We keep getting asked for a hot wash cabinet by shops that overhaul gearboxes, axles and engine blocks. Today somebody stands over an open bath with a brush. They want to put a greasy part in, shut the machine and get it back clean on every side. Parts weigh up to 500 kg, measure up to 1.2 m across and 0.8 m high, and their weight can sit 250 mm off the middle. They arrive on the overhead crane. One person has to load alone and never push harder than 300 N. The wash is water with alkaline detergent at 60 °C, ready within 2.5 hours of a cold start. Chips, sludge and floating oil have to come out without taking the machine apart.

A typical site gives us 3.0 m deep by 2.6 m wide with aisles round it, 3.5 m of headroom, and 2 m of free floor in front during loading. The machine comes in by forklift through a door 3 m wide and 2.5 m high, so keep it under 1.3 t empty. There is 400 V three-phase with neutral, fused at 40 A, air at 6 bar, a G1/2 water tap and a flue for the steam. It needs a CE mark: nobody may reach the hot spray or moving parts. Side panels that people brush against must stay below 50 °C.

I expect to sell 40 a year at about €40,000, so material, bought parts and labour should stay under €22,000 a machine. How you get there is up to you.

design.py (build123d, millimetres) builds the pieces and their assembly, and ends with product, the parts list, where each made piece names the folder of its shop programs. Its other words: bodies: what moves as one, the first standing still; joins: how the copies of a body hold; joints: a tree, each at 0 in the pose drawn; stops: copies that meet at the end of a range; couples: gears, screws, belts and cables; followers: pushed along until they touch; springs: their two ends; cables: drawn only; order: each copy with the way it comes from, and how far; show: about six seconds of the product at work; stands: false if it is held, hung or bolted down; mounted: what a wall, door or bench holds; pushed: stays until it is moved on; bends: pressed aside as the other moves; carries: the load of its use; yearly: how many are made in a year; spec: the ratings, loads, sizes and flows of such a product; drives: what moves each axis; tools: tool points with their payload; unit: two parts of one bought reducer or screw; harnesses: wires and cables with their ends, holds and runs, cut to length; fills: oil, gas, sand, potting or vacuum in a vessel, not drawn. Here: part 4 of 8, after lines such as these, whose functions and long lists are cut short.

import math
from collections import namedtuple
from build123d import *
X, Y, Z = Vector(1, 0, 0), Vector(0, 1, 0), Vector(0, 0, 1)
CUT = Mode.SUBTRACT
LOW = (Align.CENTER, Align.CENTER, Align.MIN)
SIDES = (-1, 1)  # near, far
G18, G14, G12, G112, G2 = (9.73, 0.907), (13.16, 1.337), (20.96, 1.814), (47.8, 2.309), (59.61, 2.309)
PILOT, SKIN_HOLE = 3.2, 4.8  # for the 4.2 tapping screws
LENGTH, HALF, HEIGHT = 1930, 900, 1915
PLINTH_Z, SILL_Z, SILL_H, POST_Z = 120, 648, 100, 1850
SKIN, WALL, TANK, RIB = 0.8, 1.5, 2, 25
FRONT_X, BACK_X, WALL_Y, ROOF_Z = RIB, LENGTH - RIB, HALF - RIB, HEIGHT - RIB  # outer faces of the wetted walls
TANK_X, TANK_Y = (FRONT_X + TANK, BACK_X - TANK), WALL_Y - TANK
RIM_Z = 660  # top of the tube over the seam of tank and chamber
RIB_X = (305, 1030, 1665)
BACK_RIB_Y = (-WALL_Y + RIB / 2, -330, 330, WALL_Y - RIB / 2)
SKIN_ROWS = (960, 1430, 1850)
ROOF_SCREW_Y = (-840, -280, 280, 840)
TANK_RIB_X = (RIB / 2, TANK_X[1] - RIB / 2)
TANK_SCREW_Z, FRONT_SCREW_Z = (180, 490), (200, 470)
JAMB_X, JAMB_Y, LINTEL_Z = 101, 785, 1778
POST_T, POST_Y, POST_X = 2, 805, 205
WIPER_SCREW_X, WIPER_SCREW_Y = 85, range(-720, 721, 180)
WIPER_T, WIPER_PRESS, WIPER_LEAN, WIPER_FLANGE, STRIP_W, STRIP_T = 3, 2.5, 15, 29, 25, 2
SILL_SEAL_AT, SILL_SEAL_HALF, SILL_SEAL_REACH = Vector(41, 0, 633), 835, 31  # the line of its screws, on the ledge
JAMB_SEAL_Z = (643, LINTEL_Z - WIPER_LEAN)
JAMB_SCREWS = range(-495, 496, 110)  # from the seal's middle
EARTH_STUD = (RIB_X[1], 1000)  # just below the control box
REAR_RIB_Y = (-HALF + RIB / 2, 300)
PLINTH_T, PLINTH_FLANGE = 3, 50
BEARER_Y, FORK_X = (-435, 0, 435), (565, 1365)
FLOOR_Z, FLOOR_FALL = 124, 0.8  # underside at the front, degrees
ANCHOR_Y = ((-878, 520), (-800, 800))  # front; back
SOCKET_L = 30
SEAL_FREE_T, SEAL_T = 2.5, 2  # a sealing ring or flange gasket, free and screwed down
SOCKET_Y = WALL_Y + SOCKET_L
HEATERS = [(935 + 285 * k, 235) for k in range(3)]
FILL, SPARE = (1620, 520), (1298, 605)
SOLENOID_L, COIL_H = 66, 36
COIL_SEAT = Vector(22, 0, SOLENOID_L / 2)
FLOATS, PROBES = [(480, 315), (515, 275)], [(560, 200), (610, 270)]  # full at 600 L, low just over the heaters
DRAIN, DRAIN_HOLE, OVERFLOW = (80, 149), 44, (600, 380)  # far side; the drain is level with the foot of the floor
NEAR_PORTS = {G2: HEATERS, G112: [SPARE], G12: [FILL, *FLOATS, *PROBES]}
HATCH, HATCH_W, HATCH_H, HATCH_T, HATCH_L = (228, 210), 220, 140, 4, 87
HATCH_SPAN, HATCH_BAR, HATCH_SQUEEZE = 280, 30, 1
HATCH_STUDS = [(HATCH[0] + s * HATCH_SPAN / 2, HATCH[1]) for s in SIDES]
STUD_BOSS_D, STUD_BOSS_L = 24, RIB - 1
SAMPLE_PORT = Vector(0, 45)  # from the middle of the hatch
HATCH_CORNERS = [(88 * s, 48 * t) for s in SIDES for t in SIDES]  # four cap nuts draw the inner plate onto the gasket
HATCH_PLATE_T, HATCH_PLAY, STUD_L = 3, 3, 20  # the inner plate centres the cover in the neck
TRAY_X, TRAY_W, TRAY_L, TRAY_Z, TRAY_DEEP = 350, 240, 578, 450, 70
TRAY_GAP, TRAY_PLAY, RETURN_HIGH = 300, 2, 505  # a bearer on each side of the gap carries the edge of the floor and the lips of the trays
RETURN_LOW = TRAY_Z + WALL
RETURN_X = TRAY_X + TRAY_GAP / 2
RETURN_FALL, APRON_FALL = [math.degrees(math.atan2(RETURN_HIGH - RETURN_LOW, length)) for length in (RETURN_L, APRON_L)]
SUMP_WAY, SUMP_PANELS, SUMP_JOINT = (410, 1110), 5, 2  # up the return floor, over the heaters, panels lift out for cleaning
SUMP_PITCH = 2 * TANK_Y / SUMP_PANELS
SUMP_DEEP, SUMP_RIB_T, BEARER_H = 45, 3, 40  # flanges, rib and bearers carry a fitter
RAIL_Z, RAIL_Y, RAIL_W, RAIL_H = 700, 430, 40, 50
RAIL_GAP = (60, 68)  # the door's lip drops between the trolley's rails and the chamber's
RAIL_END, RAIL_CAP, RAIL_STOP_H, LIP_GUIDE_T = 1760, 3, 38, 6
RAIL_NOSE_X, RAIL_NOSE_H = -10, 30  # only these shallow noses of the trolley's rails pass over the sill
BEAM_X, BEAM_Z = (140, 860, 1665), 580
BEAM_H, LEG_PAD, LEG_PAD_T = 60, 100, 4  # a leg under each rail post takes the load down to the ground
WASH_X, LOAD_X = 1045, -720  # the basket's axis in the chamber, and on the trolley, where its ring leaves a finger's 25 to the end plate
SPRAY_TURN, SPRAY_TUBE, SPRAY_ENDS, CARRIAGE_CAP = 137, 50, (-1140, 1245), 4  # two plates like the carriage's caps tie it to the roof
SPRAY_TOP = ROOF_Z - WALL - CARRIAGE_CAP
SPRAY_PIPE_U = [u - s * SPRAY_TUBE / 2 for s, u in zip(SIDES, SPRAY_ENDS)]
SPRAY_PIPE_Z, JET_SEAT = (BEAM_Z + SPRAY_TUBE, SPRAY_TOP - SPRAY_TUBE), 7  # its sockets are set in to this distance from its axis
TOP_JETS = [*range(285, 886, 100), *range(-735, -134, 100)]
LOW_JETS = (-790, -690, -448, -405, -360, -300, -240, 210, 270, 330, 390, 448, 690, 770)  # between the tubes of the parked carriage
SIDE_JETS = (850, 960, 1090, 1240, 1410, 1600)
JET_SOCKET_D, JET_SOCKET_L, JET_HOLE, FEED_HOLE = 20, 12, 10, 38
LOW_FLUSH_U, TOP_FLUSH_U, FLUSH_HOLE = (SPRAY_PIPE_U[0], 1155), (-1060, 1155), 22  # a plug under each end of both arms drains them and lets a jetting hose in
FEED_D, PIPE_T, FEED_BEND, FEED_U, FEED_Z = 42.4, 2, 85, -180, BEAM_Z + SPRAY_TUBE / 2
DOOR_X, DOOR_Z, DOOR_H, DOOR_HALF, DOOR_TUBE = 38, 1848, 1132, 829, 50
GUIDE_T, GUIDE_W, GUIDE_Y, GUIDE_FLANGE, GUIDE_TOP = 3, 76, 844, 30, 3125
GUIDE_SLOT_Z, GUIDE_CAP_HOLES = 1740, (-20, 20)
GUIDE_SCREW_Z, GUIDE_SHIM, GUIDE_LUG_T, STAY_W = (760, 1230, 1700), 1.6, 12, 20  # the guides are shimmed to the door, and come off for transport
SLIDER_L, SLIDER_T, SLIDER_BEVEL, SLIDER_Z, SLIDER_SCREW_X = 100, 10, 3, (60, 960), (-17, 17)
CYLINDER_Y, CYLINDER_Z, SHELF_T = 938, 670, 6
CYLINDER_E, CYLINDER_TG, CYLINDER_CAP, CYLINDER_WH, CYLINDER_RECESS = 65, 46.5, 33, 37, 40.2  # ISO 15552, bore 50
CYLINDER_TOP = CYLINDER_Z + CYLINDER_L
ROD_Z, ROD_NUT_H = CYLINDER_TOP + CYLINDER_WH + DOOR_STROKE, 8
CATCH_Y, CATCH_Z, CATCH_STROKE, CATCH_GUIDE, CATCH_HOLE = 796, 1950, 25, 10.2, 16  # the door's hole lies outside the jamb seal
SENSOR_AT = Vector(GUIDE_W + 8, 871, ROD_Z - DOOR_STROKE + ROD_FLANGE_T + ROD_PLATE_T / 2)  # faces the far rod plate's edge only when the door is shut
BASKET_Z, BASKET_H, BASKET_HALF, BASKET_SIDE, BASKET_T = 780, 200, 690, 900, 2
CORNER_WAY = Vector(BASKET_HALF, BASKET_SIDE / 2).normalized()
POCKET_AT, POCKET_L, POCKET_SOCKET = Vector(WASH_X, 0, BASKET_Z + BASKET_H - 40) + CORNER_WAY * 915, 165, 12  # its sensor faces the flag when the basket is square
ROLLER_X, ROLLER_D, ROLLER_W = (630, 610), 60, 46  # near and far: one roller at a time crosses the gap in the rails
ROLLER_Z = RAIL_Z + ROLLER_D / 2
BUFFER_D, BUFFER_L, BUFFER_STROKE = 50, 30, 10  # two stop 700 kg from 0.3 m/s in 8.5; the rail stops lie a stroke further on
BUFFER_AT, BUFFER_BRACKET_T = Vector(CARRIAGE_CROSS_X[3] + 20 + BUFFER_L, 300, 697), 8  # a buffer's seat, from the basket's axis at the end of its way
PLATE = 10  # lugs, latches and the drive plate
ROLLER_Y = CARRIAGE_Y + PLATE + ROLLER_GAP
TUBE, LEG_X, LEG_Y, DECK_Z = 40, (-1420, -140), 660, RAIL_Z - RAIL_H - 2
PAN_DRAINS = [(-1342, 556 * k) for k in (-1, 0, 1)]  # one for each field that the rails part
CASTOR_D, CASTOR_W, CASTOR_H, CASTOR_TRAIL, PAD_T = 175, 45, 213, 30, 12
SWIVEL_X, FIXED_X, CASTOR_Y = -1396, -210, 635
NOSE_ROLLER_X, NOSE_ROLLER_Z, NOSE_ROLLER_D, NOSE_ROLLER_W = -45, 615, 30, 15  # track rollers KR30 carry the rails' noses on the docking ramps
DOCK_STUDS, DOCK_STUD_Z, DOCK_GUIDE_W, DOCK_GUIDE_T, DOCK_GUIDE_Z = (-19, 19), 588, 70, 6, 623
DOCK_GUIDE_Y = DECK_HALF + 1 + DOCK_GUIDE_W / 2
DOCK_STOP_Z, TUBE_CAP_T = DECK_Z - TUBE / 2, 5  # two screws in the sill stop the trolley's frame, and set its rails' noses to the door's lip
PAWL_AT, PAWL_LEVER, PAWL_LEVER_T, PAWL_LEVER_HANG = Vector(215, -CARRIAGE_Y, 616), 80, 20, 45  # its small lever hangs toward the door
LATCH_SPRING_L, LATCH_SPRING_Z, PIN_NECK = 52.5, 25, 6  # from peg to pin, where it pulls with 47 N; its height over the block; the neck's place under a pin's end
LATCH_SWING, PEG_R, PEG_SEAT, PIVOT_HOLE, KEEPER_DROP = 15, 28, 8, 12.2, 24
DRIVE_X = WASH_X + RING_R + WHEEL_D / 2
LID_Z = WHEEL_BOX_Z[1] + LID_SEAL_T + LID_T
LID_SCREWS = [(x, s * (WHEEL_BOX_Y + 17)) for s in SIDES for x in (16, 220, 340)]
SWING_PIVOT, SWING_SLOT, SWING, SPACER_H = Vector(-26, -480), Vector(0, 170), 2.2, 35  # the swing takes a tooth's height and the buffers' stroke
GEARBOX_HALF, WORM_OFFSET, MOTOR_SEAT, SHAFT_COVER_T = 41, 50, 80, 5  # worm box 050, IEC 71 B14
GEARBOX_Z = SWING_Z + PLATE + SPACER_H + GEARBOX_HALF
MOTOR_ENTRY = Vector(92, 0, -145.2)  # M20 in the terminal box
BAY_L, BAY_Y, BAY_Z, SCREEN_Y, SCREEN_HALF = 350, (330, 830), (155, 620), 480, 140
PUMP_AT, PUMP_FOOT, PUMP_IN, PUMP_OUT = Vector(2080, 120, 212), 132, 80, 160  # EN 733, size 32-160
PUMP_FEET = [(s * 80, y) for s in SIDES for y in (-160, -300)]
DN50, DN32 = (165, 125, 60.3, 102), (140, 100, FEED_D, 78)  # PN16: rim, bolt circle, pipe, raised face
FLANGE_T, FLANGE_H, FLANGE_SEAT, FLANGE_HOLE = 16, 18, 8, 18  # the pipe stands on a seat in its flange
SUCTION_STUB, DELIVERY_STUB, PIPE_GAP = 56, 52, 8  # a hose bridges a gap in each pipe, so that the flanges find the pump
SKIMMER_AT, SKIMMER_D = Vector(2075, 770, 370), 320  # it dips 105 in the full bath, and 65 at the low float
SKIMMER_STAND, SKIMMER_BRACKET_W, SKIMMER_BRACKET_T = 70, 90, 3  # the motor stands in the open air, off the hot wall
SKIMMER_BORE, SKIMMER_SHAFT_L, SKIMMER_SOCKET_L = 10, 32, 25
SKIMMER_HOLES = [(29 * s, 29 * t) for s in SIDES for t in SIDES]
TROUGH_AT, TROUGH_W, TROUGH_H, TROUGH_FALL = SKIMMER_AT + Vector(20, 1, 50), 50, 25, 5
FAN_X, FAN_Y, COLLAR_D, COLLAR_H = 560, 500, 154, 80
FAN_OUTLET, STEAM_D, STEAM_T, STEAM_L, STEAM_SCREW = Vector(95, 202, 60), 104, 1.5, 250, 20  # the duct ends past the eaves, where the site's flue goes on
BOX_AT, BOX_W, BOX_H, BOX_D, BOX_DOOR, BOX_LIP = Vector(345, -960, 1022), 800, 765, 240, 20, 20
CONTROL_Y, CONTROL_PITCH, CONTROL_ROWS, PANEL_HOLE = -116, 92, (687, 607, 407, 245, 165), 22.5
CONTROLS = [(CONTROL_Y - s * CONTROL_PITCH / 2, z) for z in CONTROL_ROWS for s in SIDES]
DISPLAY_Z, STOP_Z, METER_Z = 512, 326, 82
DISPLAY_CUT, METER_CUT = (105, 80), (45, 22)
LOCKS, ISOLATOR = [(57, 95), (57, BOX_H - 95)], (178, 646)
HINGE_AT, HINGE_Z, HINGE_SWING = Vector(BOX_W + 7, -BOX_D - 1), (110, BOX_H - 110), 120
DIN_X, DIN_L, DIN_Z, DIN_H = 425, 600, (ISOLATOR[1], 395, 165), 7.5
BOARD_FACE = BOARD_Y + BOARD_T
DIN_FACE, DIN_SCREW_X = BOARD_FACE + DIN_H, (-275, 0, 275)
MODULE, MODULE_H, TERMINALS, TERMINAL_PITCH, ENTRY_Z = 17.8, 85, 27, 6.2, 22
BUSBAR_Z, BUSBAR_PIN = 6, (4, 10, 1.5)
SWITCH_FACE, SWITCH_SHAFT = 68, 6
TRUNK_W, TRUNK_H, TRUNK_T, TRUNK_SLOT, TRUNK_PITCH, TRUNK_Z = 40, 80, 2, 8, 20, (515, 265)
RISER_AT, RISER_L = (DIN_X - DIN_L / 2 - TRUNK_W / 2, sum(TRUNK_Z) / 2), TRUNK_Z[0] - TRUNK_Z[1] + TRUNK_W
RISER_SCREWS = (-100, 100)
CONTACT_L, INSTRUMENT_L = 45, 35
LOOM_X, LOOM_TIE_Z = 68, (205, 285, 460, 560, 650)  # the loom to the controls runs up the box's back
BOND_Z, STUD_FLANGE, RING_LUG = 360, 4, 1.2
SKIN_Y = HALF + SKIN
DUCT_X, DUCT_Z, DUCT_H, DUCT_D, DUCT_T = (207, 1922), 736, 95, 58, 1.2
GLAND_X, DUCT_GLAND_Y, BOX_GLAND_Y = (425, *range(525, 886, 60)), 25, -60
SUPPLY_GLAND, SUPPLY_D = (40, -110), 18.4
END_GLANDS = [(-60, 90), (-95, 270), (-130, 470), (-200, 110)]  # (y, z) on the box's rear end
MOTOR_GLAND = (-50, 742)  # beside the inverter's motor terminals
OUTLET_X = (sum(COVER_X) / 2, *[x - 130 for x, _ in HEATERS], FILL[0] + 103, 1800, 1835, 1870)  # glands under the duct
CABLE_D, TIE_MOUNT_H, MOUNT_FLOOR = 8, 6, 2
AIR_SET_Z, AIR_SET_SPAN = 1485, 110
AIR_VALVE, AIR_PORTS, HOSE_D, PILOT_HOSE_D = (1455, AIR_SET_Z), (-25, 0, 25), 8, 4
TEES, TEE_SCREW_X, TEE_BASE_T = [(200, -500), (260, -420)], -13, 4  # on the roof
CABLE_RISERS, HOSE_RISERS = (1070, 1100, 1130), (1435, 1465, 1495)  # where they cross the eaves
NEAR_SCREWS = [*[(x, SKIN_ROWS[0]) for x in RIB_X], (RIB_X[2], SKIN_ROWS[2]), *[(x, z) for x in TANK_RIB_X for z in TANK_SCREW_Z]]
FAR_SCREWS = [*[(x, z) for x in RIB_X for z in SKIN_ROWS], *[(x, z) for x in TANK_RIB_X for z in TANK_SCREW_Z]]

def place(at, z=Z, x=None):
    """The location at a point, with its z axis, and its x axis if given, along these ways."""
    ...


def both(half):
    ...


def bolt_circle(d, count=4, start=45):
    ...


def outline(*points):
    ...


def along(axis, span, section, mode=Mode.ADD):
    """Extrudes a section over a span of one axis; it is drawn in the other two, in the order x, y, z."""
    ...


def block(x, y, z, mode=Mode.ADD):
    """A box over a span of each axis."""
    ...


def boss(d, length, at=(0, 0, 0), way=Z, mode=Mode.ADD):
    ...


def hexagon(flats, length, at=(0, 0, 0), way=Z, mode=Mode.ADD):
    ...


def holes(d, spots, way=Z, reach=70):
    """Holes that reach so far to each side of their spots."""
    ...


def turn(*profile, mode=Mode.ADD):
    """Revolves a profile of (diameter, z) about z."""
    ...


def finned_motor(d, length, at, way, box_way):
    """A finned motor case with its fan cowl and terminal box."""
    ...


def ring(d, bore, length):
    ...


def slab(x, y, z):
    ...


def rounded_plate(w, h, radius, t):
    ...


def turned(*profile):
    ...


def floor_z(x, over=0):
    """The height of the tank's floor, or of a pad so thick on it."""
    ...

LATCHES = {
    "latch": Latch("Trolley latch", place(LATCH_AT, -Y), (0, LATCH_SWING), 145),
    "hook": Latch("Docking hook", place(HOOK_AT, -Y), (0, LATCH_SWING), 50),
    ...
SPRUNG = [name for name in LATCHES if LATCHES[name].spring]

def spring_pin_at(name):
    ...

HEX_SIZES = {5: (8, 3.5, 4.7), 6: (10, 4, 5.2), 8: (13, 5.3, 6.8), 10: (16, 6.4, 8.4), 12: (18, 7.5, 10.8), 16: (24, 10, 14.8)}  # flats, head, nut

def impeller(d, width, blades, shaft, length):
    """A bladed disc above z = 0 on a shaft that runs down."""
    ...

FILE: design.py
def make_steam_fan():
    """Its inlet sleeve slips over the roof collar, whose rim is z = 0."""
    with BuildPart() as fan:
        boss(COLLAR_D + 4.4, 50, (0, 0, -35))
        boss(280, 90, (0, 0, 15))
        block((50, 140), (0, 200), (15, 105))  # outlet
        finned_motor(120, 180, (0, 0, 105), Z, X)
        boss(COLLAR_D + 0.4, 35, way=-Z, mode=CUT)
        boss(COLLAR_D - 6, 20, mode=CUT)
        boss(276, 86, (0, 0, 17), mode=CUT)
        block((52, 138), (0, 198), (17, 103), CUT)
        add(place(FAN_OUTLET, -Y) * rounded_plate(STEAM_D + 10, STEAM_D + 10, 5, 2))
        add(place(FAN_OUTLET, Y) * ring(STEAM_D + 4.4, STEAM_D + 0.4, 2 * STEAM_SCREW))  # socket
        for x, height in ((0, 86), (11, 86), (22, 78), (33, 58)):  # finger guard
            with Locations(*{tuple(FAN_OUTLET + X * side) for side in both(x)}):
                Box(8, 10, height, mode=CUT)
        holes(SKIN_HOLE, [FAN_OUTLET + Y * STEAM_SCREW], X)
        boss(11.2, 180, mode=CUT)
        holes(SKIN_HOLE, [(0, 0, -20)], X, COLLAR_D)
    return fan.part


def make_fan_wheel():
    return impeller(200, 60, 12, 11, 84.9)


def make_skimmer_motor():
    with BuildPart() as motor:
        with BuildSketch():
            RectangleRounded(70, 70, 5)
        extrude(amount=42)
        boss(68, 122)
        holes(5, SKIMMER_HOLES, Z, 12)
        holes(10.1, [(0, 0)], Z, 30)
    return motor.part


def make_skimmer_shaft():
    with BuildPart() as shaft:
        boss(SKIMMER_BORE - 0.02, SKIMMER_SHAFT_L + 29.9, Z * -SKIMMER_SHAFT_L)
        block((4, 5), both(5), (-SKIMMER_SHAFT_L, SKIMMER_SOCKET_L - SKIMMER_SHAFT_L), CUT)
    return shaft.part


# ---------------------------------------------------------------- Bought: controls; each seats on z = 0, y points up


def make_button():
    return turned((0, -14), (22, -14), (22, 0), (29.5, 0), (29.5, 9), (27, 11), (23, 11), (23, 10), (0, 10))


def make_lamp():
    return turned((0, -14), (22, -14), (22, 0), (29, 0), (29, 8), (24, 13), (0, 14))


def make_selector():
    with BuildPart() as selector:
        add(make_button())
        with Locations((0, 0, 10)):
            Box(7, 27, 15, rotation=(0, 0, 45), align=LOW)
    return selector.part


def make_contact_block():
    with BuildPart() as contacts:
        block(both(15), both(20), (-CONTACT_L, 0))
        holes(22, [(0, 0)], Z, 16)
    return contacts.part


def make_legend_holder():
    with BuildPart() as holder:
        block(both(15), (-15, 35), (0, 1))
        holes(PANEL_HOLE, [(0, 0)])
    return holder.part


def make_stop_collar():
    return turned((0, -14), (22, -14), (22, 0), (60, 0), (60, 1), (29.5, 1), (29.5, 15), (16.2, 15), (16.2, -5), (0, -5))


def make_stop_head():
    return turned((0, 0), (16, 0), (16, 20), (40, 22), (40, 32), (30, 38), (0, 39))


def panel_instrument(front, cut, window):
    with BuildPart() as case:
        with BuildSketch():
            RectangleRounded(*front, 3)
        extrude(amount=5)
        block(both(cut[0] / 2 - 0.3), both(cut[1] / 2 - 0.3), (-INSTRUMENT_L, 0))
        block(both(window[0] / 2), both(window[1] / 2), (4, 5), CUT)
    return case.part


def make_display():
    return panel_instrument((120, 92), DISPLAY_CUT, (76, 56))


def make_display_glass():
    return slab(both(38), both(28), (4, 5))


def make_hour_meter():
    return panel_instrument((60, 30), METER_CUT, (36, 10))


def make_panel_clamp(cut):
    with BuildPart() as clamp:
        block(both(cut[0] / 2 + 5), both(cut[1] / 2 + 5), (-10, 0))
        block(both(cut[0] / 2 - 0.3), both(cut[1] / 2 - 0.3), (-10, 0), CUT)
    return clamp.part


def escutcheon(w, h, thickness):
    with BuildPart() as plate:
        with BuildSketch():
            RectangleRounded(w, h, 4)
        extrude(amount=thickness)
        boss(22, 18, way=-Z)
        holes(12.2, [(0, 0)])
    return plate.part


def make_isolator_plate():
    return escutcheon(80, 84, 14)


def make_isolator_handle():
    with BuildPart() as handle:
        turn((0, -18), (12, -18), (12, 14.1), (44, 14.1), (40, 44), (0, 44))
        along("z", (28, 44), outline((0, -10), (120, -7), (120, 7), (0, 10)))
        block(both(SWITCH_SHAFT / 2 + 0.25), both(SWITCH_SHAFT / 2 + 0.25), (-18, -8), CUT)
    return handle.part


def make_lock_body():
    return escutcheon(30, 42, 6)


def make_lock_insert():
    with BuildPart() as insert:
        turn((0, -27), (8, -27), (8, -BOX_DOOR - WALL), (12, -BOX_DOOR - WALL), (12, 6.1), (18, 6.1), (18, 9), (0, 9))
        block(both(1), both(9), (7, 9), CUT)
    return insert.part


def make_lock_cam():
    """Its bevelled edges draw the door onto its seal."""
    face, tip, drop = -BOX_DOOR - WALL, -50, 3.2
    with BuildPart() as cam:
        block((tip, 10), both(10), (face - 4, face))
        for s in SIDES:
            along("x", (tip, -20), outline((2 * s, face), (10 * s, face), (10 * s, face - drop)), CUT)
        along("y", both(10), outline((tip + 8, face), (tip, face), (tip, face - drop)), CUT)
        holes(8, [(0, 0)])
    return cam.part


def make_hinge_pin_leaf():
    with BuildPart() as leaf:
        boss(12, 30, way=-Z)
        boss(7, 22)
        block((-7, -4), (0, 25), (-30, 0))
        along("z", (-10, 10), Rot(0, 0, HINGE_SWING) * outline((-4, -12), (1, -12), (1, -4), (-4, -4)))  # stop
        turn((7, 0), (12.4, 0), (12.4, 10), (7, 10), mode=CUT)
    return leaf.part


def make_hinge_eye_leaf():
    with BuildPart() as leaf:
        boss(12, 30)
        block((-7, -4), (-15, 0), (0, 30))
        boss(7.1, 24, mode=CUT)
    return leaf.part


def make_gland(d, cable):
    with BuildPart() as gland:
        boss(d, 9, way=-Z)
        hexagon(d + 5, 6)
        turn((0, 6), (d + 1, 6), (d + 1, 10), (d + 5, 10), (d + 5, d + 2), (d - 3, d + 7), (0, d + 7))
        holes(cable, [(0, 0)])
    return gland.part


def make_tie_mount():
    """Its screw's head lies under the cable."""
    with BuildPart() as mount:
        block(both(13), both(7), (0, TIE_MOUNT_H))
        boss(9, TIE_MOUNT_H, Z * MOUNT_FLOOR, mode=CUT)
        holes(SKIN_HOLE, [(0, 0)])
        for s in SIDES:  # ways for the tie
            block((s * 6, s * 11), both(7), (MOUNT_FLOOR, 4), CUT)
    return mount.part


def make_din_rail():
    """Top hat 35 x 7.5."""
    with BuildPart() as rail:
        along("x", both(DIN_L / 2), outline((-17.5, 7.5), (-17.5, 6.5), (-13.5, 6.5), (-13.5, 0), (13.5, 0), (13.5, 6.5), (17.5, 6.5), (17.5, 7.5),
                                            (12.5, 7.5), (12.5, 1), (-12.5, 1), (-12.5, 7.5)))
        holes(5.5, [(x, 0) for x in DIN_SCREW_X])
    return rail.part


# ---------------------------------------------------------------- Bought: switchgear; the rail's face is z = 0, y points up

# size: width, height, shoulder, depth; terminals as (lower, upper)
Device = namedtuple("Device", "title size grams mains control colour", defaults=["light grey"])
POLES, NO_PINS = ("2 4 6", "1 3 5"), ("", "")


def numbered(count, mark=""):
    return " ".join(f"{k}{mark}" for k in range(1, count + 1))


RAIL_DEVICES = {
    "Isolator switch": Device("main switch 3-pole 63 A 400 V, with shaft 6 x 6 for a door handle", (3 * MODULE, MODULE_H, 44, SWITCH_FACE), 310, POLES, NO_PINS),
    "Heater breaker": Device("circuit breaker 3-pole C32 400 V", (3 * MODULE, MODULE_H, 44, 68), 330, POLES, NO_PINS),
    "Element breaker": Device("circuit breaker 3-pole C10 400 V", (3 * MODULE, MODULE_H, 44, 68), 330, POLES, NO_PINS),
    "Motor breaker": Device("modular motor protection switch 3-pole 400 V", (3 * MODULE, MODULE_H, 44, 68), 340, POLES, NO_PINS),
    "Control breaker": Device("circuit breaker 1-pole C6 230 V", (MODULE, MODULE_H, 44, 68), 110, ("2", "1"), NO_PINS),
    "Skimmer breaker": Device("motor protection circuit breaker 1-pole K0.2 230 V", (MODULE, MODULE_H, 44, 68), 110, ("2", "1"), NO_PINS),
    "Power supply": Device("switching power supply for the rail, 230 V to 24 V, 5 A", (40, 125, 100, 113), 430, ("L N PE", ""), ("+ -", ""), "grey"),
    "Controller": Device("PLC CPU, 16 in, 12 out, Pt100 board, 110 wide, 24 V", (110, 100, 55, 70), 415, NO_PINS,
                         ("3L 3M Q0 Q1 Q2 Q3 Q4 Q5 Q6 Q7 Q8 Q9 Q10 Q11", "L M 1M I0 I1 I2 I3 I4 I5 I6 I7 I8 I9 I10 I11 I12 I13 I14 I15"), "dark grey"),
    "Heater contactor": Device("contactor 3-pole 25 A (40 A AC-1), coil 24 V DC", (45, 85, 68, 97), 255, POLES, ("A2 14 22", "A1 13 21"), "dark grey"),
    "Motor contactor": Device("motor contactor, 3 poles, 9 A, coil 24 V DC", (45, 58, 51, 73), 130, POLES, ("A2 14 22", "A1 13 21"), "dark grey"),
    "Skimmer relay": Device("relay in a rail socket, 230 V 8 A, coil 24 V DC", (15.8, 78, 54, 80), 55, ("14", "11"), ("A2", "A1"), "blue"),
    "Safety relay": Device("two-channel safety relay, 24 V", (22.5, 100, 70, 115), 195, NO_PINS, ("13 23 33 A2 14 24 34", "S11 S12 S21 S22 A1 S34"), "yellow"),
    "Two-hand relay": Device("two-hand control safety relay, 24 V", (45, 100, 70, 115), 280, NO_PINS, ("S11 S12 S13 S14 S21 S22 S23 S24 13 23 A1 A2 14 24", ""), "yellow"),
    "Inverter": Device("frequency inverter for the rail, 400 V 0.37 kW, with safe torque off", (68, 142, 100, 108), 700, ("L1 L2 L3 PE", "U V W PE2"), ("RUN SLOW STO COM", ""), "dark grey"),
    "Terminal row": Device(f"row of {TERMINALS} rail terminals 4 mm2 32 A, those for earth clamped to the rail", (TERMINALS * TERMINAL_PITCH, 48, 32, 42), 260,
                           (numbered(TERMINALS, "a"), numbered(TERMINALS)), NO_PINS, "grey"),
    "Earth block": Device("row of 5 earth terminals 10 mm2, clamped to the rail", (51, 48, 32, 42), 150, ("", numbered(5)), NO_PINS, "green"),
    "Neutral block": Device("row of 3 bridged rail terminals 10 mm2 57 A", (30.6, 48, 32, 42), 55, ("", numbered(3)), NO_PINS, "blue"),
    "Distribution block": Device("potential distribution terminal block, 22 x 2.5 mm2 24 A", (57.5, 48, 44, 46), 55, NO_PINS, ("", numbered(22)), "orange"),
    "Rail end stop": Device("end bracket for top hat rail", (8, 44, 24, 30), 8, NO_PINS, NO_PINS),
}
RAILS = [  # where each row starts, and its devices in turn with their counts; a number is a gap
    [ISOLATOR[0] - 1.5 * MODULE - 8, ("Rail end stop", 1), ("Isolator switch", 1), ("Heater breaker", 1), ("Motor breaker", 3), ("Control breaker", 1), ("Skimmer breaker", 1),
     ("Rail end stop", 1), 85, ("Power supply", 1), 10, ("Two-hand relay", 1), 15, ("Inverter", 1)],
    [127, ("Rail end stop", 1), ("Controller", 1), 4, ("Safety relay", 2), 6, ("Heater contactor", 2), 6, ("Element breaker", 3), 6, ("Motor contactor", 3),
     ("Skimmer relay", 1), ("Rail end stop", 1)],
    [126, ("Rail end stop", 1), ("Terminal row", 1), ("Earth block", 1), ("Neutral block", 1), ("Distribution block", 2), ("Terminal row", 1), ("Rail end stop", 1)],
]
BUSBARS = {"Main busbar": ("Isolator switch", 17), "Heater busbar": ("Element breaker", 9)}  # first device, poles
# Each cable's terminal row, first terminal and cores
FIELD = {"Level": (1, 1, 8), "Heater 1": (1, 9, 4), "Heater 2": (1, 13, 4), "Heater 3": (1, 17, 4), "Fill": (1, 21, 3), "Skimmer": (1, 25, 3), "Pump": (2, 1, 4),
         "Basket sensor": (2, 6, 3), "Fan": (2, 9, 4), "Door sensor": (2, 14, 4), "Air valves": (2, 18, 4), "Catch switch": (2, 25, 3)}


def rail_spots(name):
    """(x, z) in the box of each copy of a device."""
    spots = []
    for z, (x, *row) in zip(DIN_Z, RAILS):
        for item in row:
            device, count = item if isinstance(item, tuple) else (None, 1)
            width = RAIL_DEVICES[device].size[0] if device else item
            spots += [(x + width * (k + 0.5), z) for k in range(count) if device == name]
            x += width * count
    return spots


def wire_entries(name):
    """The groups of a device's terminals, each as {terminal: mouth}: mains at the back, control in rows at the front."""
    device, groups = RAIL_DEVICES[name], []
    width, height, shoulder, _ = device.size
    for rows, z in ((device.mains, ENTRY_Z), (device.control, min(shoulder, 66) - 10)):
        for side, pins in zip(SIDES, map(str.split, rows)):
            across = min(len(pins), int(width / 5.2))
            groups += [{pin: Vector(width * ((k % across + 0.5) / across - 0.5), side * height / 2, z - 10 * (k // across)) for k, pin in enumerate(pins)}] * bool(pins)
    return groups

def pole_pins(poles):
    return [(MODULE * (k + 0.5 - poles / 2), MODULE_H / 2 - BUSBAR_PIN[1] / 2, BUSBAR_Z) for k in range(poles)]


def make_rail_device(name):
    width, height, shoulder, depth = RAIL_DEVICES[name].size
    with BuildPart() as case:
        block(both(width / 2), both(height / 2), (-5.5, shoulder))
        block(both(width / 2), both(0.27 * height), (0, depth))
        block(both(width / 2), both(16), (-5.5, 0), CUT)
        block(both(width / 2), both(17.5), (-1, 0), CUT)
        for mouths in map(dict.values, wire_entries(name)):
            d = 7 if width / len(mouths) > 10 else 3.6
            with Locations(*mouths):
                Box(d, 4, d, mode=CUT)
            with Locations(*sorted({(p.X, p.Y - math.copysign(6, p.Y), shoulder) for p in mouths})):  # over the clamping screws
                Box(d, d, 6, mode=CUT)
        if name == "Isolator switch" or "breaker" in name:
            with Locations(*pole_pins(round(width / MODULE))):
                Box(*BUSBAR_PIN, mode=CUT)
        if name == "Isolator switch":
            holes(20.2, [(0, 0, depth)], Z, 12)
        if "breaker" in name:
            block(both(width / 2 - 3), (-9, -3), (depth, depth + 6))
    return case.part


def make_isolator_shaft():
    """It ends in the door's handle."""
    with BuildPart() as shaft:
        boss(20, 14, (0, 0, SWITCH_FACE - 11.9))
        block(both(SWITCH_SHAFT / 2), both(SWITCH_SHAFT / 2), (SWITCH_FACE, BOX_D + BOX_DOOR - DIN_FACE - 10))
        chamfer(shaft.edges().group_by(Axis.Z)[-1], 1)
    return shaft.part


def make_busbar(name):
    poles = BUSBARS[name][1]
    with BuildPart() as bar:
        block(both(poles * MODULE / 2), (MODULE_H / 2, MODULE_H / 2 + 20), (0, 2 * BUSBAR_Z))
        with Locations(*pole_pins(poles)):
            Box(*BUSBAR_PIN)
    return bar.part


def finger_at(x):
    """The middle of the trunking's finger that is nearest."""
    return DIN_X + TRUNK_PITCH * round((x - DIN_X) / TRUNK_PITCH)


def field_x(cable):
    row, first, cores = FIELD[cable]
    return rail_spots("Terminal row")[row - 1][0] + TERMINAL_PITCH * (first - 1 + (cores - TERMINALS) / 2)


def trunking(length, screws, gaps):
    """Slotted walls with a bead for the lid. gaps: (place, side, width) where fingers are broken out."""
    half, neck = TRUNK_W / 2, TRUNK_W / 2 - TRUNK_T
    wall = [(half, 0), (half, TRUNK_H - 9), (neck, TRUNK_H - 9), (neck, TRUNK_H - 4), (neck + 0.6, TRUNK_H - 4), (neck, TRUNK_H), (neck - TRUNK_T, TRUNK_H),
            (neck - TRUNK_T, TRUNK_H - 11), (neck, TRUNK_H - 11), (neck, TRUNK_T)]
    slots = [(s * TRUNK_PITCH * (k + 0.5), 0, 10) for s in SIDES for k in range(int(length / TRUNK_PITCH / 2))]
    with BuildPart() as duct:
        along("x", both(length / 2), outline(*wall, *[(-y, z) for y, z in wall[::-1]]))
        with Locations(*slots):
            Box(TRUNK_SLOT, TRUNK_W, TRUNK_H, align=LOW, mode=CUT)
        for x, side, width in sorted(gaps):
            block((x - width / 2, x + width / 2), (0, side * half), (10, TRUNK_H), CUT)
        holes(SKIN_HOLE, [(x, 0) for x in screws])
    return duct.part


def make_row_trunking(number):
    """Between two rails; a finger is broken out at each device and each cable's terminals."""
    spots = [spot for name in RAIL_DEVICES if name not in ("Terminal row", "Rail end stop") for spot in rail_spots(name)] + [(field_x(cable), DIN_Z[2]) for cable in FIELD]
    sides = {DIN_Z[number]: 1, DIN_Z[number + 1]: -1}
    return trunking(DIN_L, DIN_SCREW_X, {(finger_at(x) - DIN_X, sides[z], TRUNK_PITCH) for x, z in spots if z in sides})


def make_riser_trunking():
    return trunking(RISER_L, RISER_SCREWS, [(0, 1, TRUNK_PITCH), *[(z - RISER_AT[1], -1, TRUNK_W) for z in TRUNK_Z]])


def make_trunking_lid(length):
    half, neck = TRUNK_W / 2, TRUNK_W / 2 - TRUNK_T
    edge = [(half, 1.5), (half, -8), (neck + 0.7, -8), (neck + 0.05, -4.05), (neck + 0.7, -4.05), (neck + 0.7, 0)]
    with BuildPart() as lid:
        along("x", both(length / 2), outline(*edge, *[(-y, z) for y, z in edge[::-1]]))
    return lid.part


# ---------------------------------------------------------------- Where the copies stand

HERE, TURNED = Location(), Rot(0, 0, 180)
BASKET, BOX = Pos(LOAD_X, 0, BASKET_Z), Pos(BOX_AT)
SPRAY = Pos(WASH_X, 0, 0) * Rot(0, 0, SPRAY_TURN)
TROUGH = Pos(TROUGH_AT) * Rot(0, TROUGH_FALL, 0)
RETURN = Pos(RETURN_X, 0, RETURN_LOW) * Rot(0, -RETURN_FALL, 0)
SUMP = [RETURN * Pos(sum(SUMP_WAY) / 2, (k + 0.5) * SUMP_PITCH - TANK_Y) for k in range(SUMP_PANELS)]
POCKET, BAY_LID = [place(POCKET_AT, CORNER_WAY, Z)], Pos(BACK_X, sum(BAY_Y) / 2, BAY_Z[1])
HATCH_Y = WALL_Y + HATCH_L
HATCH_NUTS = [place((HATCH[0] + x, -HATCH_Y - 2 * HATCH_T, HATCH[1] + z), -Y) for x, z in HATCH_CORNERS]
SAMPLER = [place((HATCH[0], -HATCH_Y - 2 * HATCH_T, HATCH[1]), -Y) * Pos(SAMPLE_PORT)]
PAN_SOCKETS = [place((x, y, DECK_Z), -Z) for x, y in PAN_DRAINS]
TRAYS = [Pos(TRAY_X, k * (TRAY_L + 3), TRAY_Z) for k in (-1, 0, 1)]
JAMBS = [place((WIPER_SCREW_X, s * JAMB_Y, sum(JAMB_SEAL_Z) / 2), Y * s) for s in SIDES]
CAP_SCREWS = [place((DOOR_X + x, s * (GUIDE_Y + 4), GUIDE_TOP - 20), Y * s) for s in SIDES for x in GUIDE_CAP_HOLES]
SLIDER_NUTS = [place((DOOR_X + x, s * DOOR_HALF, DOOR_Z + z), Y * s) for s in SIDES for z in SLIDER_Z for x in SLIDER_SCREW_X]
GUIDE_SEATS = [place((DOOR_X, s * GUIDE_Y, z), Y * s) for s in SIDES for z in GUIDE_SCREW_Z]
HEAD_PORTS = [place((DOOR_X + CYLINDER_E / 2, y, CYLINDER_TOP - CYLINDER_CAP / 2), X, Z) for y in both(CYLINDER_Y)]
FILL_AT = Vector(FILL[0] + 70, -SOCKET_Y - 68, FILL[1])
FAN_AT = Vector(FAN_X, FAN_Y, ROOF_Z + COLLAR_H)
MOTOR = place((DRIVE_X + WORM_OFFSET, -MOTOR_SEAT, GEARBOX_Z), Y)
CATCH = place((GUIDE_W + PLATE, CATCH_Y, CATCH_Z), -X)
SUCTION, DELIVERY = place(PUMP_AT + Y * PUMP_IN, Y), place(PUMP_AT + Z * PUMP_OUT)
SUCTION_HOLES, DELIVERY_HOLES = [[face * Pos(spot) for spot in bolt_circle(size[1])] for face, size in ((SUCTION, DN50), (DELIVERY, DN32))]
SKIMMER, DISC = place((SKIMMER_AT.X, BAY_Y[1] + SKIMMER_STAND, SKIMMER_AT.Z), Y, -X), place(SKIMMER_AT, Y, Z)
DRAIN_VALVE = place((DRAIN[0], SOCKET_Y, DRAIN[1]), Y, Z)
HOSES = [SUCTION * Pos(0, 0, SEAL_T + FLANGE_SEAT + SUCTION_STUB + PIPE_GAP / 2) * Rot(0, 0, -90), DELIVERY * Pos(0, 0, SEAL_T + FLANGE_SEAT + DELIVERY_STUB + PIPE_GAP / 2)]
LATCH_SEATS, PAWL = [each_latch.seat for each_latch in LATCHES.values()], LATCHES["pawl"].seat
LATCH_SPRINGS = {name: [(LATCHES[name].seat * Pos(at + Z * LATCH_SPRING_Z)).position for at in (X * PEG_R, spring_pin_at(name))] for name in SPRUNG}
PAWL_SLEEVE = [place((PAWL_AT.X, -WALL_Y, PAWL_AT.Z), -Y)]
NOSE_ROLLERS = [place((NOSE_ROLLER_X, s * (RAIL_Y + NOSE_ROLLER_W / 2), NOSE_ROLLER_Z), Y * -s) for s in SIDES]
DOCK_SEATS = [place((0, s * DOCK_GUIDE_Y + y, DOCK_STUD_Z), -X) for s in SIDES for y in DOCK_STUDS]
DOCK_BOSSES = [place((RIB - 2, y, DOCK_STOP_Z), -X) for y in both(LEG_Y)]
ROLLERS = [place((LOAD_X + x, s * ROLLER_Y, ROLLER_Z), Y * s) for s, reach in zip(SIDES, ROLLER_X) for x in both(reach)]
BUFFER_SEATS = [place((x + s * BUFFER_AT.X, y, BUFFER_AT.Z), Z, X * s) for x, s in ((WASH_X, 1), (LOAD_X, -1)) for y in both(BUFFER_AT.Y)]
BUFFERS = [p * place((0, 0, 0), -X) for p in BUFFER_SEATS]
CASTORS = [Pos(x, s * CASTOR_Y, CASTOR_H) for x in (SWIVEL_X, FIXED_X) for s in SIDES]
JET_ROWS = [[SPRAY * place((u, 0, BEAM_Z + SPRAY_TUBE)) for u in LOW_JETS],
            [SPRAY * place((u, 0, SPRAY_TOP - SPRAY_TUBE), -Z) for u in TOP_JETS],
            *[[SPRAY * place((u - s * JET_SEAT, 0, z), X * -s, Z) for z in SIDE_JETS] for s, u in zip(SIDES, SPRAY_PIPE_U)]]  # every fan lies along its tube
JETS = sum(JET_ROWS, [])
FLUSH_PORTS = [SPRAY * place((u, 0, z), -Z) for row, z in ((LOW_FLUSH_U, BEAM_Z), (TOP_FLUSH_U, SPRAY_TOP - SPRAY_TUBE)) for u in row]
SWING_SCREWS = [Pos(DRIVE_X, 0, LID_Z) * Pos(at) for at in (SWING_PIVOT, SWING_SLOT)]
LID_BOLTS = [Pos(BACK_X + x, y, LID_Z) for x, y in LID_SCREWS]
PUMP_BOLTS = [Pos(PUMP_AT) * Pos(x, y, 12 - PUMP_FOOT) for x, y in PUMP_FEET]
BOX_GLANDS = [place((x, BOX_AT.Y + BOX_GLAND_Y, BOX_AT.Z), -Z) for x in GLAND_X]
DUCT_GLANDS = [Pos(x, -SKIN_Y - DUCT_GLAND_Y, DUCT_Z + DUCT_H / 2) for x in GLAND_X]
OUTLETS = [place((x, -SKIN_Y - DUCT_GLAND_Y, DUCT_Z - DUCT_H / 2), -Z) for x in OUTLET_X]
SUPPLY = [BOX * place(SUPPLY_GLAND, -Z)]
BOX_HINGES = [BOX * Pos(HINGE_AT + Z * z) for z in HINGE_Z]


def out(places, distance):
    """The same places, moved along their own z."""
    return [p * Pos(0, 0, distance) for p in places]


def behind(places, grip):
    """The places of the nuts, so far behind these seats."""
    return [p * place((0, 0, -grip), -Z) for p in places]


def pair(x, y, z):
    """Near side as it is built, far side turned round."""
    return [Pos(x, -y, z), Pos(x, y, z) * TURNED]


def near(spots, y):
    return [place((x, -y, z), -Y) for x, z in spots]


def far(spots, y):
    return [place((x, y, z), Y) for x, z in spots]


def on_rails(*row):
    return [place((x, y, RAIL_Z - RAIL_H / 2), X) for x in row for y in both(RAIL_Y)]


def round_basket(count, start, shift):
    return [BASKET * Rot(0, 0, start + k * 360 / count) * shift for k in range(count)]


def on_panel(*spots):
    return [BOX * place((0, y, z), -X, -Y) for y, z in spots]


def controls(*numbers):
    return out(on_panel(*[CONTROLS[k - 1] for k in numbers]), 1)


def in_box(spots, depth):
    return [BOX * p for p in near(spots, depth)]


def middles(ends):
    return [(a + b) / 2 for a, b in zip(ends, ends[1:])]


WALL_FIELDS, BACK_FIELDS = middles([JAMB_X - RIB / 2, *RIB_X, LENGTH]), middles(BACK_RIB_Y)
STOP, DISPLAY, METER = [on_panel((CONTROL_Y, z)) for z in (STOP_Z, DISPLAY_Z, METER_Z)]
DOOR_LOCKS, DOOR_SWITCH = in_box(LOCKS, BOX_D + BOX_DOOR), in_box([ISOLATOR], BOX_D + BOX_DOOR)
DUCT, AIR_SET = near([(sum(DUCT_X) / 2, DUCT_Z)], SKIN_Y), near([(RIB_X[2], AIR_SET_Z)], SKIN_Y)
TRUNKS, RISER = in_box([(DIN_X, z) for z in TRUNK_Z], BOARD_FACE), [in_box([RISER_AT], BOARD_FACE)[0] * Rot(0, 0, 90)]
BOX_EARTHS = [BOX * place((BOX_W - 40, 0, 95), Y), *[BOX * place((BOX_W - WALL, y, BOND_Z), -X) for y in (-50, -190)],
              BOX * place((BOX_W - 80, WALL - BOX_D - BOX_DOOR, BOND_Z), Y)]  # on the box's back, its end wall and its door
LUG_SEATS = out(BOX_EARTHS, STUD_FLANGE) + near([EARTH_STUD], SKIN_Y + HEX_SIZES[8][2])
BOX_END_GLANDS = [BOX * place((BOX_W, y, z), X) for y, z in END_GLANDS]
EMC_GLANDS = [BOX_GLANDS[0], BOX * place((BOX_W, *MOTOR_GLAND), X), MOTOR * place(MOTOR_ENTRY, -Z)]  # they bond the screens of the level cable and, at both ends, the motor cable
MANIFOLD = near([AIR_VALVE], SKIN_Y)[0]
ROD_ENDS = pair(DOOR_X, CYLINDER_Y, ROD_Z)
POCKET_MOUTH = POCKET_AT + CORNER_WAY * POCKET_L

# Tie mounts, each as (the sheet that carries it, its place); the cable runs along the place's x.
# Each is screwed on, but for those inside the box's own wall, which are bonded to keep it tight.


def back_ties(way, *spots):
    return [("Back cladding" if z > SILL_Z else "Rear panel", place((LENGTH + SKIN, y, z), X, way)) for y, z in spots]


def roof_ties(way, *spots):
    return [("Roof cladding", place((x, y, HEIGHT + SKIN), Z, way)) for x, y in spots]


def side_ties(way, x, *heights):
    return [("Near cladding", place((x, -SKIN_Y, z), -Y, way)) for z in heights]


def riser_ties(x, *across):
    return side_ties(Z, x, HEIGHT - 120) + roof_ties(Y, *[(x, y) for y in across])


def post_ties(post, side):
    return [(post, place((95, side * (HALF + POST_T), (SILL_Z + POST_Z) / 2 + z), Y * side, -Z)) for z in (400, 0, -400)]


def board_ties(*spots):
    return [("Mounting board", BOX * place((x, -BOARD_FACE, z), -Y, -Z)) for x, z in spots]


def box_end_ties(x, *across):
    """Beside the box's rear end, then up behind its upright."""
    return side_ties(Z, x + 100, 1440) + riser_ties(x, *across)


TIES = {
    "Level": side_ties(-Z, OUTLET_X[0], 420),
    **{f"Heater {k}": side_ties(-Z, OUTLET_X[k], 400) for k in (1, 2, 3)},
    "Skimmer": back_ties(Y, *[(y, 380) for y in (-700, -420, -140, 140)]) + back_ties(Z, (270, 550)) + back_ties(Y, (430, 700), (800, 700)),
    "Pump": back_ties(Y, (-700, 450), (-420, 450)),
    "Basket": roof_ties(Y, (1290, -780)) + roof_ties(X, (1590, -620), (1790, -470)) + back_ties(-Z, *[(-470, z) for z in (1770, 1430, 1090)]),
    **{name: riser_ties(riser, first) + roof_ties(-X, *[(x, y) for x in (1250, 900, 550)])
       for name, riser, first, (_, y) in zip(("Lower", "Raise"), HOSE_RISERS, (-770, -740), TEES)},
    "Fan": box_end_ties(CABLE_RISERS[0], -740, -320, 50) + roof_ties(-X, (850, 200)),
    "Catch switch": box_end_ties(CABLE_RISERS[1], -740, -320, 50, 450) + roof_ties(-X, (950, 760), (600, 760), (330, CATCH_Y)),
    "Door sensor": box_end_ties(CABLE_RISERS[2], -740, -320, 50, 450) + roof_ties(-X, (950, 800), (600, 800), (350, SENSOR_AT.Y)),
    "Basket sensor": back_ties(Y, (-700, 600)) + back_ties(Z, (-620, 800), (-620, 1100)) + back_ties(Y, *[(y, 1260) for y in (-280, 100, 460)])
    + back_ties(-Z, (round(POCKET_MOUTH.Y) + 40, 1120)),
    "Catch": riser_ties(HOSE_RISERS[2], -740, -320, 110, 450) + roof_ties(-X, (1250, 680), (850, 680), (450, 680)),
    "Near lower": roof_ties(-Y, (TEES[0][0], -700)),
    "Far lower": roof_ties(Y, *[(TEES[0][0], y) for y in (-150, 220, 590)]),
    "Near raise": roof_ties(-Y, (TEES[1][0], -700)) + post_ties("Near post", -1),
    "Far raise": roof_ties(Y, *[(TEES[1][0], y) for y in (-100, 250, 600)]) + post_ties("Far post", 1),
    "Sensor drop": board_ties((710, 120)),
    "Valve drop": board_ties((740, 315), (748, 130)),
    "Control": [("Box body", BOX * place((LOOM_X, -WALL, z), -Y, Z)) for z in LOOM_TIE_Z],
}
TIE_SHEETS, TIE_PLACES = map(list, zip(*sum(TIES.values(), [])))
SCREWED_TIES = [(sheet, p) for sheet, p in zip(TIE_SHEETS, TIE_PLACES) if sheet != "Box body"]
OPEN_TIES = [[p for sheet, p in row if sheet in ("Roof cladding", "Back cladding", "Rear panel")] for row in TIES.values()]
CONDUIT_TIES = [p for row in OPEN_TIES if len(row) > 1 for p in row]
TEE_SCREWS = [Pos(x + TEE_SCREW_X, y, HEIGHT + SKIN + TEE_BASE_T) for x, y in TEES]

PLACES = {
    # Plinth and tank
    "Plinth end": [HERE, Pos(LENGTH, 0) * TURNED],
    "Near plinth side": [Pos(0, -HALF)],
    "Far plinth side": [Pos(LENGTH, HALF) * TURNED],
    "Plinth bearer": [place((8, y, PLINTH_Z - PLINTH_T - 15), X) for y in BEARER_Y],
    "Plinth foot": [Pos(x, y) for y in BEARER_Y[::2] for x in BEAM_X],
    "Anchor foot": [p * Pos(0, y) for p, row in zip((HERE, Pos(LENGTH, 0) * TURNED), ANCHOR_Y) for y in row],
    "Floor rib": [Pos(0, y, PLINTH_Z - PLINTH_T) for y in BEARER_Y],
    "Tank floor": [HERE],
    "Near tank side": [Pos(0, -WALL_Y)],
    "Far tank side": [Pos(0, WALL_Y)],
    "Tank back": [Pos(BACK_X, 0)],
    "Sill": [place((RIB / 2, -HALF, SILL_Z - SILL_H / 2), Y)],
    "Tank rim": [place((TANK_X[0], y, RIM_Z - RIB / 2), X) for y in both(HALF - RIB / 2)],
    "Tank rib": [Pos(x, y, PLINTH_Z) for x in TANK_RIB_X for y in both(HALF - RIB / 2)] + [Pos(LENGTH - RIB / 2, y, PLINTH_Z) for y in REAR_RIB_Y],
    "Tank stiffener": [pair(x, TANK_Y, 0)[k] for k in (0, 1) for x in BEAM_X[1:]],
    "Heater socket": near(HEATERS, WALL_Y),
    "Drain socket": near([SPARE], WALL_Y) + far([DRAIN, OVERFLOW], WALL_Y),
    "Probe socket": near(NEAR_PORTS[G12], WALL_Y),
    "Hatch neck": near([HATCH], WALL_Y),
    "Hatch gasket": near([HATCH], HATCH_Y - HATCH_SQUEEZE),
    "Hatch cover": near([HATCH], HATCH_Y + HATCH_T),
    "Hatch inner plate": near([HATCH], HATCH_Y - HATCH_PLATE_T),
    "Hatch corner stud": out(HATCH_NUTS, STUD_L - HATCH_PLATE_T - 2 * HATCH_T),
    "Hatch washer": HATCH_NUTS,
    "Hatch cap nut": out(HATCH_NUTS, GUIDE_SHIM),
    "Hatch bar": [place((HATCH[0], -HATCH_Y - 2 * HATCH_T - HATCH_BAR / 2, HATCH[1]), X)],
    "Stud boss": near(HATCH_STUDS, WALL_Y),
    "Hatch stud": far(HATCH_STUDS, -WALL_Y - 2),
    "Hatch lock nut": near(HATCH_STUDS, WALL_Y + STUD_BOSS_L),
    "Sample socket": behind(SAMPLER, HATCH_T),
    "Sample plug": SAMPLER,
    "Hatch knob": near(HATCH_STUDS, HATCH_Y + 2 * HATCH_T + HATCH_BAR),
    "Return floor": [RETURN],
    "Return apron": [Pos(RETURN_X - TRAY_GAP, 0, RETURN_LOW) * TURNED * Rot(0, -APRON_FALL, 0)],
    "Return bearer": [*[RETURN * place((u, -TANK_Y, -WALL - BEARER_H / 2), Y) for u in SUMP_WAY],
                      *[place((TRAY_X + x, -TANK_Y, TRAY_Z - BEARER_H / 2), Y) for x in both(TRAY_GAP / 2)]],
    "Return strip": [RETURN],
    "Sump panel": SUMP,
    "Panel rib": SUMP,
    "Panel handle": SUMP,
    "Chip tray": TRAYS,
    "Tray end": [p * Pos(0, y) for p in TRAYS for y in both((TRAY_L - WALL) / 2)],
    "Tray handle": out(TRAYS, WALL - TRAY_DEEP),
    "Socket seal": near(HEATERS, SOCKET_Y),
    "Cap seal": near([SPARE], SOCKET_Y),
    "Probe seal": near(FLOATS + PROBES, SOCKET_Y),
    "Heater": near(HEATERS, SOCKET_Y + SEAL_T),
    "Blanking cap": near([SPARE], SOCKET_Y + SEAL_T),
    "Float switch": near(FLOATS, SOCKET_Y + SEAL_T),
    "Temperature probe": near(PROBES[:1], SOCKET_Y + SEAL_T),
    "Temperature limiter": near(PROBES[1:], SOCKET_Y + SEAL_T),
    "Fill elbow": near([FILL], SOCKET_Y),
    "Fill solenoid": [place(FILL_AT, X, Z)],
    "Fill coil": [place(FILL_AT, X, Z) * place(COIL_SEAT, X, Z)],
    "Fill strainer": [place(FILL_AT + X * SOLENOID_L, X, Z)],
    "Drain valve": [DRAIN_VALVE],
    "Drain handle": [DRAIN_VALVE],
    "Overflow elbow": [place((OVERFLOW[0], SOCKET_Y, OVERFLOW[1]), Y, -Z)],
    # Rails and spray frame
    "Rail beam": [place((x, -TANK_Y, BEAM_Z - BEAM_H / 2), Y) for x in BEAM_X],
    "Leg pad": [Pos(x, y, floor_z(x)) * Rot(0, -FLOOR_FALL, 0) for x in BEAM_X for y in both(RAIL_Y)],
    **{f"{name} beam leg": [Pos(x, y, floor_z(x + TUBE / 2, LEG_PAD_T)) for y in both(RAIL_Y)] for name, x in zip(("Front", "Middle", "Rear"), BEAM_X)},
    "Rail post": [Pos(x, y, BEAM_Z) for x in BEAM_X for y in both(RAIL_Y)],
    "Chamber rail": on_rails(RAIL_GAP[1] + RAIL_CAP),
    "Rail cap": on_rails(RAIL_GAP[1], RAIL_END - RAIL_CAP, RAIL_NOSE_X - RAIL_CAP),
    "Rail stop": [place((x + s * (reach + ROLLER_D / 2 + BUFFER_STROKE), y, RAIL_Z), Z, X * s) for x, s in ((WASH_X, 1), (LOAD_X, -1)) for y, reach in zip(both(RAIL_Y), ROLLER_X)],
    "Buffer bracket": BUFFER_SEATS,
    "Buffer": BUFFERS,
    "Buffer nut": behind(BUFFERS, BUFFER_BRACKET_T),
    "Lip guide arm": [place((RAIL_GAP[1] + RAIL_CAP, s * (RAIL_Y + RAIL_W / 2), RAIL_Z - 20), Y * s) for s in SIDES],
    "Lip guide": [Pos(RAIL_GAP[1], y, RAIL_Z) for y in both(RAIL_Y + RAIL_W / 2 + RAIL_STOP_H + LIP_GUIDE_T / 2)],
    "Lower spray arm": [SPRAY * place((0, 0, FEED_Z), X, Z)],
    "Upper spray arm": [SPRAY * place((0, 0, SPRAY_TOP - SPRAY_TUBE / 2), X, -Z)],
    "Arm cap": [SPRAY * place((u, 0, z), X * s) for z in (FEED_Z, SPRAY_TOP - SPRAY_TUBE / 2) for s, u in zip(SIDES, SPRAY_ENDS)],
    "Spray upright": [SPRAY * place((u, 0, SPRAY_PIPE_Z[0]), Z, X * -s) for s, u in zip(SIDES, SPRAY_PIPE_U)],
    "Spray pad": [SPRAY * Pos(u / 3, 0, SPRAY_TOP) for u in SPRAY_ENDS],
    "Nozzle socket": JETS,
    "Nozzle": out(JETS, JET_SOCKET_L),
    "Flush socket": FLUSH_PORTS,
    "Flush plug": out(FLUSH_PORTS, SOCKET_L),
    "Feed pipe": [Pos(TANK_X[1], PUMP_AT.Y, FEED_Z)],
    # Chamber, insulation and cladding
    "Chamber side": [Pos(JAMB_X, -WALL_Y)],
    "Far chamber side": [Pos(JAMB_X, WALL_Y)],
    "Chamber back": [Pos(BACK_X, 0)],
    "Chamber roof": [Pos(0, 0, ROOF_Z)],
    "Lintel": [Pos(JAMB_X, 0, LINTEL_Z)],
    "Lintel wiper": [Pos(WIPER_SCREW_X, 0, LINTEL_Z)],
    "Wiper strip": [Pos(WIPER_SCREW_X, 0, LINTEL_Z - WIPER_T)],
    "Wiper screw": [place((WIPER_SCREW_X, y, LINTEL_Z - WIPER_T - STRIP_T), -Z) for y in WIPER_SCREW_Y],
    "Jamb seal": JAMBS,
    "Jamb strip": out(JAMBS, -WIPER_T),
    "Jamb screw": behind([p * Pos(0, y) for p in JAMBS for y in JAMB_SCREWS], WIPER_T + STRIP_T),
    "Sill ledge": [Pos(SILL_SEAL_AT)],
    "Sill seal": [Pos(SILL_SEAL_AT)],
    "Sill strip": [Pos(SILL_SEAL_AT + Z * (WIPER_T + STRIP_T))],
    "Sill screw": [Pos(SILL_SEAL_AT + Vector(0, y, WIPER_T + STRIP_T)) for y in WIPER_SCREW_Y],
    "Wall rib": [place((x, s * (HALF - RIB / 2), RIM_Z), Z, Y * s) for s in SIDES for x in RIB_X] + [Pos(LENGTH - RIB / 2, y, RIM_Z) for y in BACK_RIB_Y],
    "Roof rib": [place((x, -HALF, HEIGHT - RIB / 2), Y, Z) for x in RIB_X],
    "Steam collar": [Pos(FAN_X, FAN_Y, ROOF_Z)],
    "Steam fan": [Pos(FAN_AT)],
    "Fan wheel": [place(FAN_AT + Z * 95, -Z)],
    "Steam duct": [place(FAN_AT + FAN_OUTLET, Y)],
    "Fan screw": [place(FAN_AT + at + X * s * r, X * s) for at, r in ((Z * -20, COLLAR_D / 2 + 2.2), (FAN_OUTLET + Y * STEAM_SCREW, STEAM_D / 2 + 2.2)) for s in SIDES],
    "Jamb wall mat": pair(WALL_FIELDS[0], -WALL_Y, 0)[::-1],
    "Front wall mat": pair(WALL_FIELDS[1], -WALL_Y, 0)[::-1],
    "Rear wall mat": pair(WALL_FIELDS[2], -WALL_Y, 0)[::-1],
    "End wall mat": pair(WALL_FIELDS[3], -WALL_Y, 0)[::-1],
    "Outer back mat": [place((BACK_X, BACK_FIELDS[0]), Z, -Y)],
    "Far back mat": [Pos(BACK_X, 0)],
    "Middle back mat": [place((BACK_X, 0), Z, -Y)],
    "Lintel roof mat": [Pos(0, 0, ROOF_Z)],
    "Front roof mat": [Pos(0, 0, ROOF_Z)],
    "Rear roof mat": [Pos(0, 0, ROOF_Z)],
    "End roof mat": [Pos(0, 0, ROOF_Z)],
    "Near tank mat": [Pos(0, -WALL_Y)],
    "Far tank mat": [Pos(0, WALL_Y)],
    "Front mat": [Pos(FRONT_X, 0)],
    "Rear mat": [Pos(BACK_X, 0)],
    "Near cladding": [Pos(0, -HALF)],
    "Far cladding": [Pos(0, HALF)],
    "Back cladding": [Pos(LENGTH, 0)],
    "Roof cladding": [Pos(0, 0, HEIGHT)],
    "Front panel": [HERE],
    "Corner strip": [place((-SKIN, s * (HALF - RIB / 2), sum(FRONT_SCREW_Z) / 2), Z * s) for s in SIDES],
    "Rear panel": [Pos(LENGTH, 0)],
    "Near cladding screw": near(NEAR_SCREWS, SKIN_Y),
    "Far cladding screw": far(FAR_SCREWS, SKIN_Y),
    "Back cladding screw": [place((LENGTH + SKIN, y, z), X) for y in BACK_RIB_Y for z in SKIN_ROWS],
    "Roof cladding screw": [Pos(x, y, HEIGHT + SKIN) for x in RIB_X for y in ROOF_SCREW_Y],
    "Front panel screw": [place((-SKIN - WALL, y, z), -X) for y in both(HALF - RIB / 2) for z in FRONT_SCREW_Z],
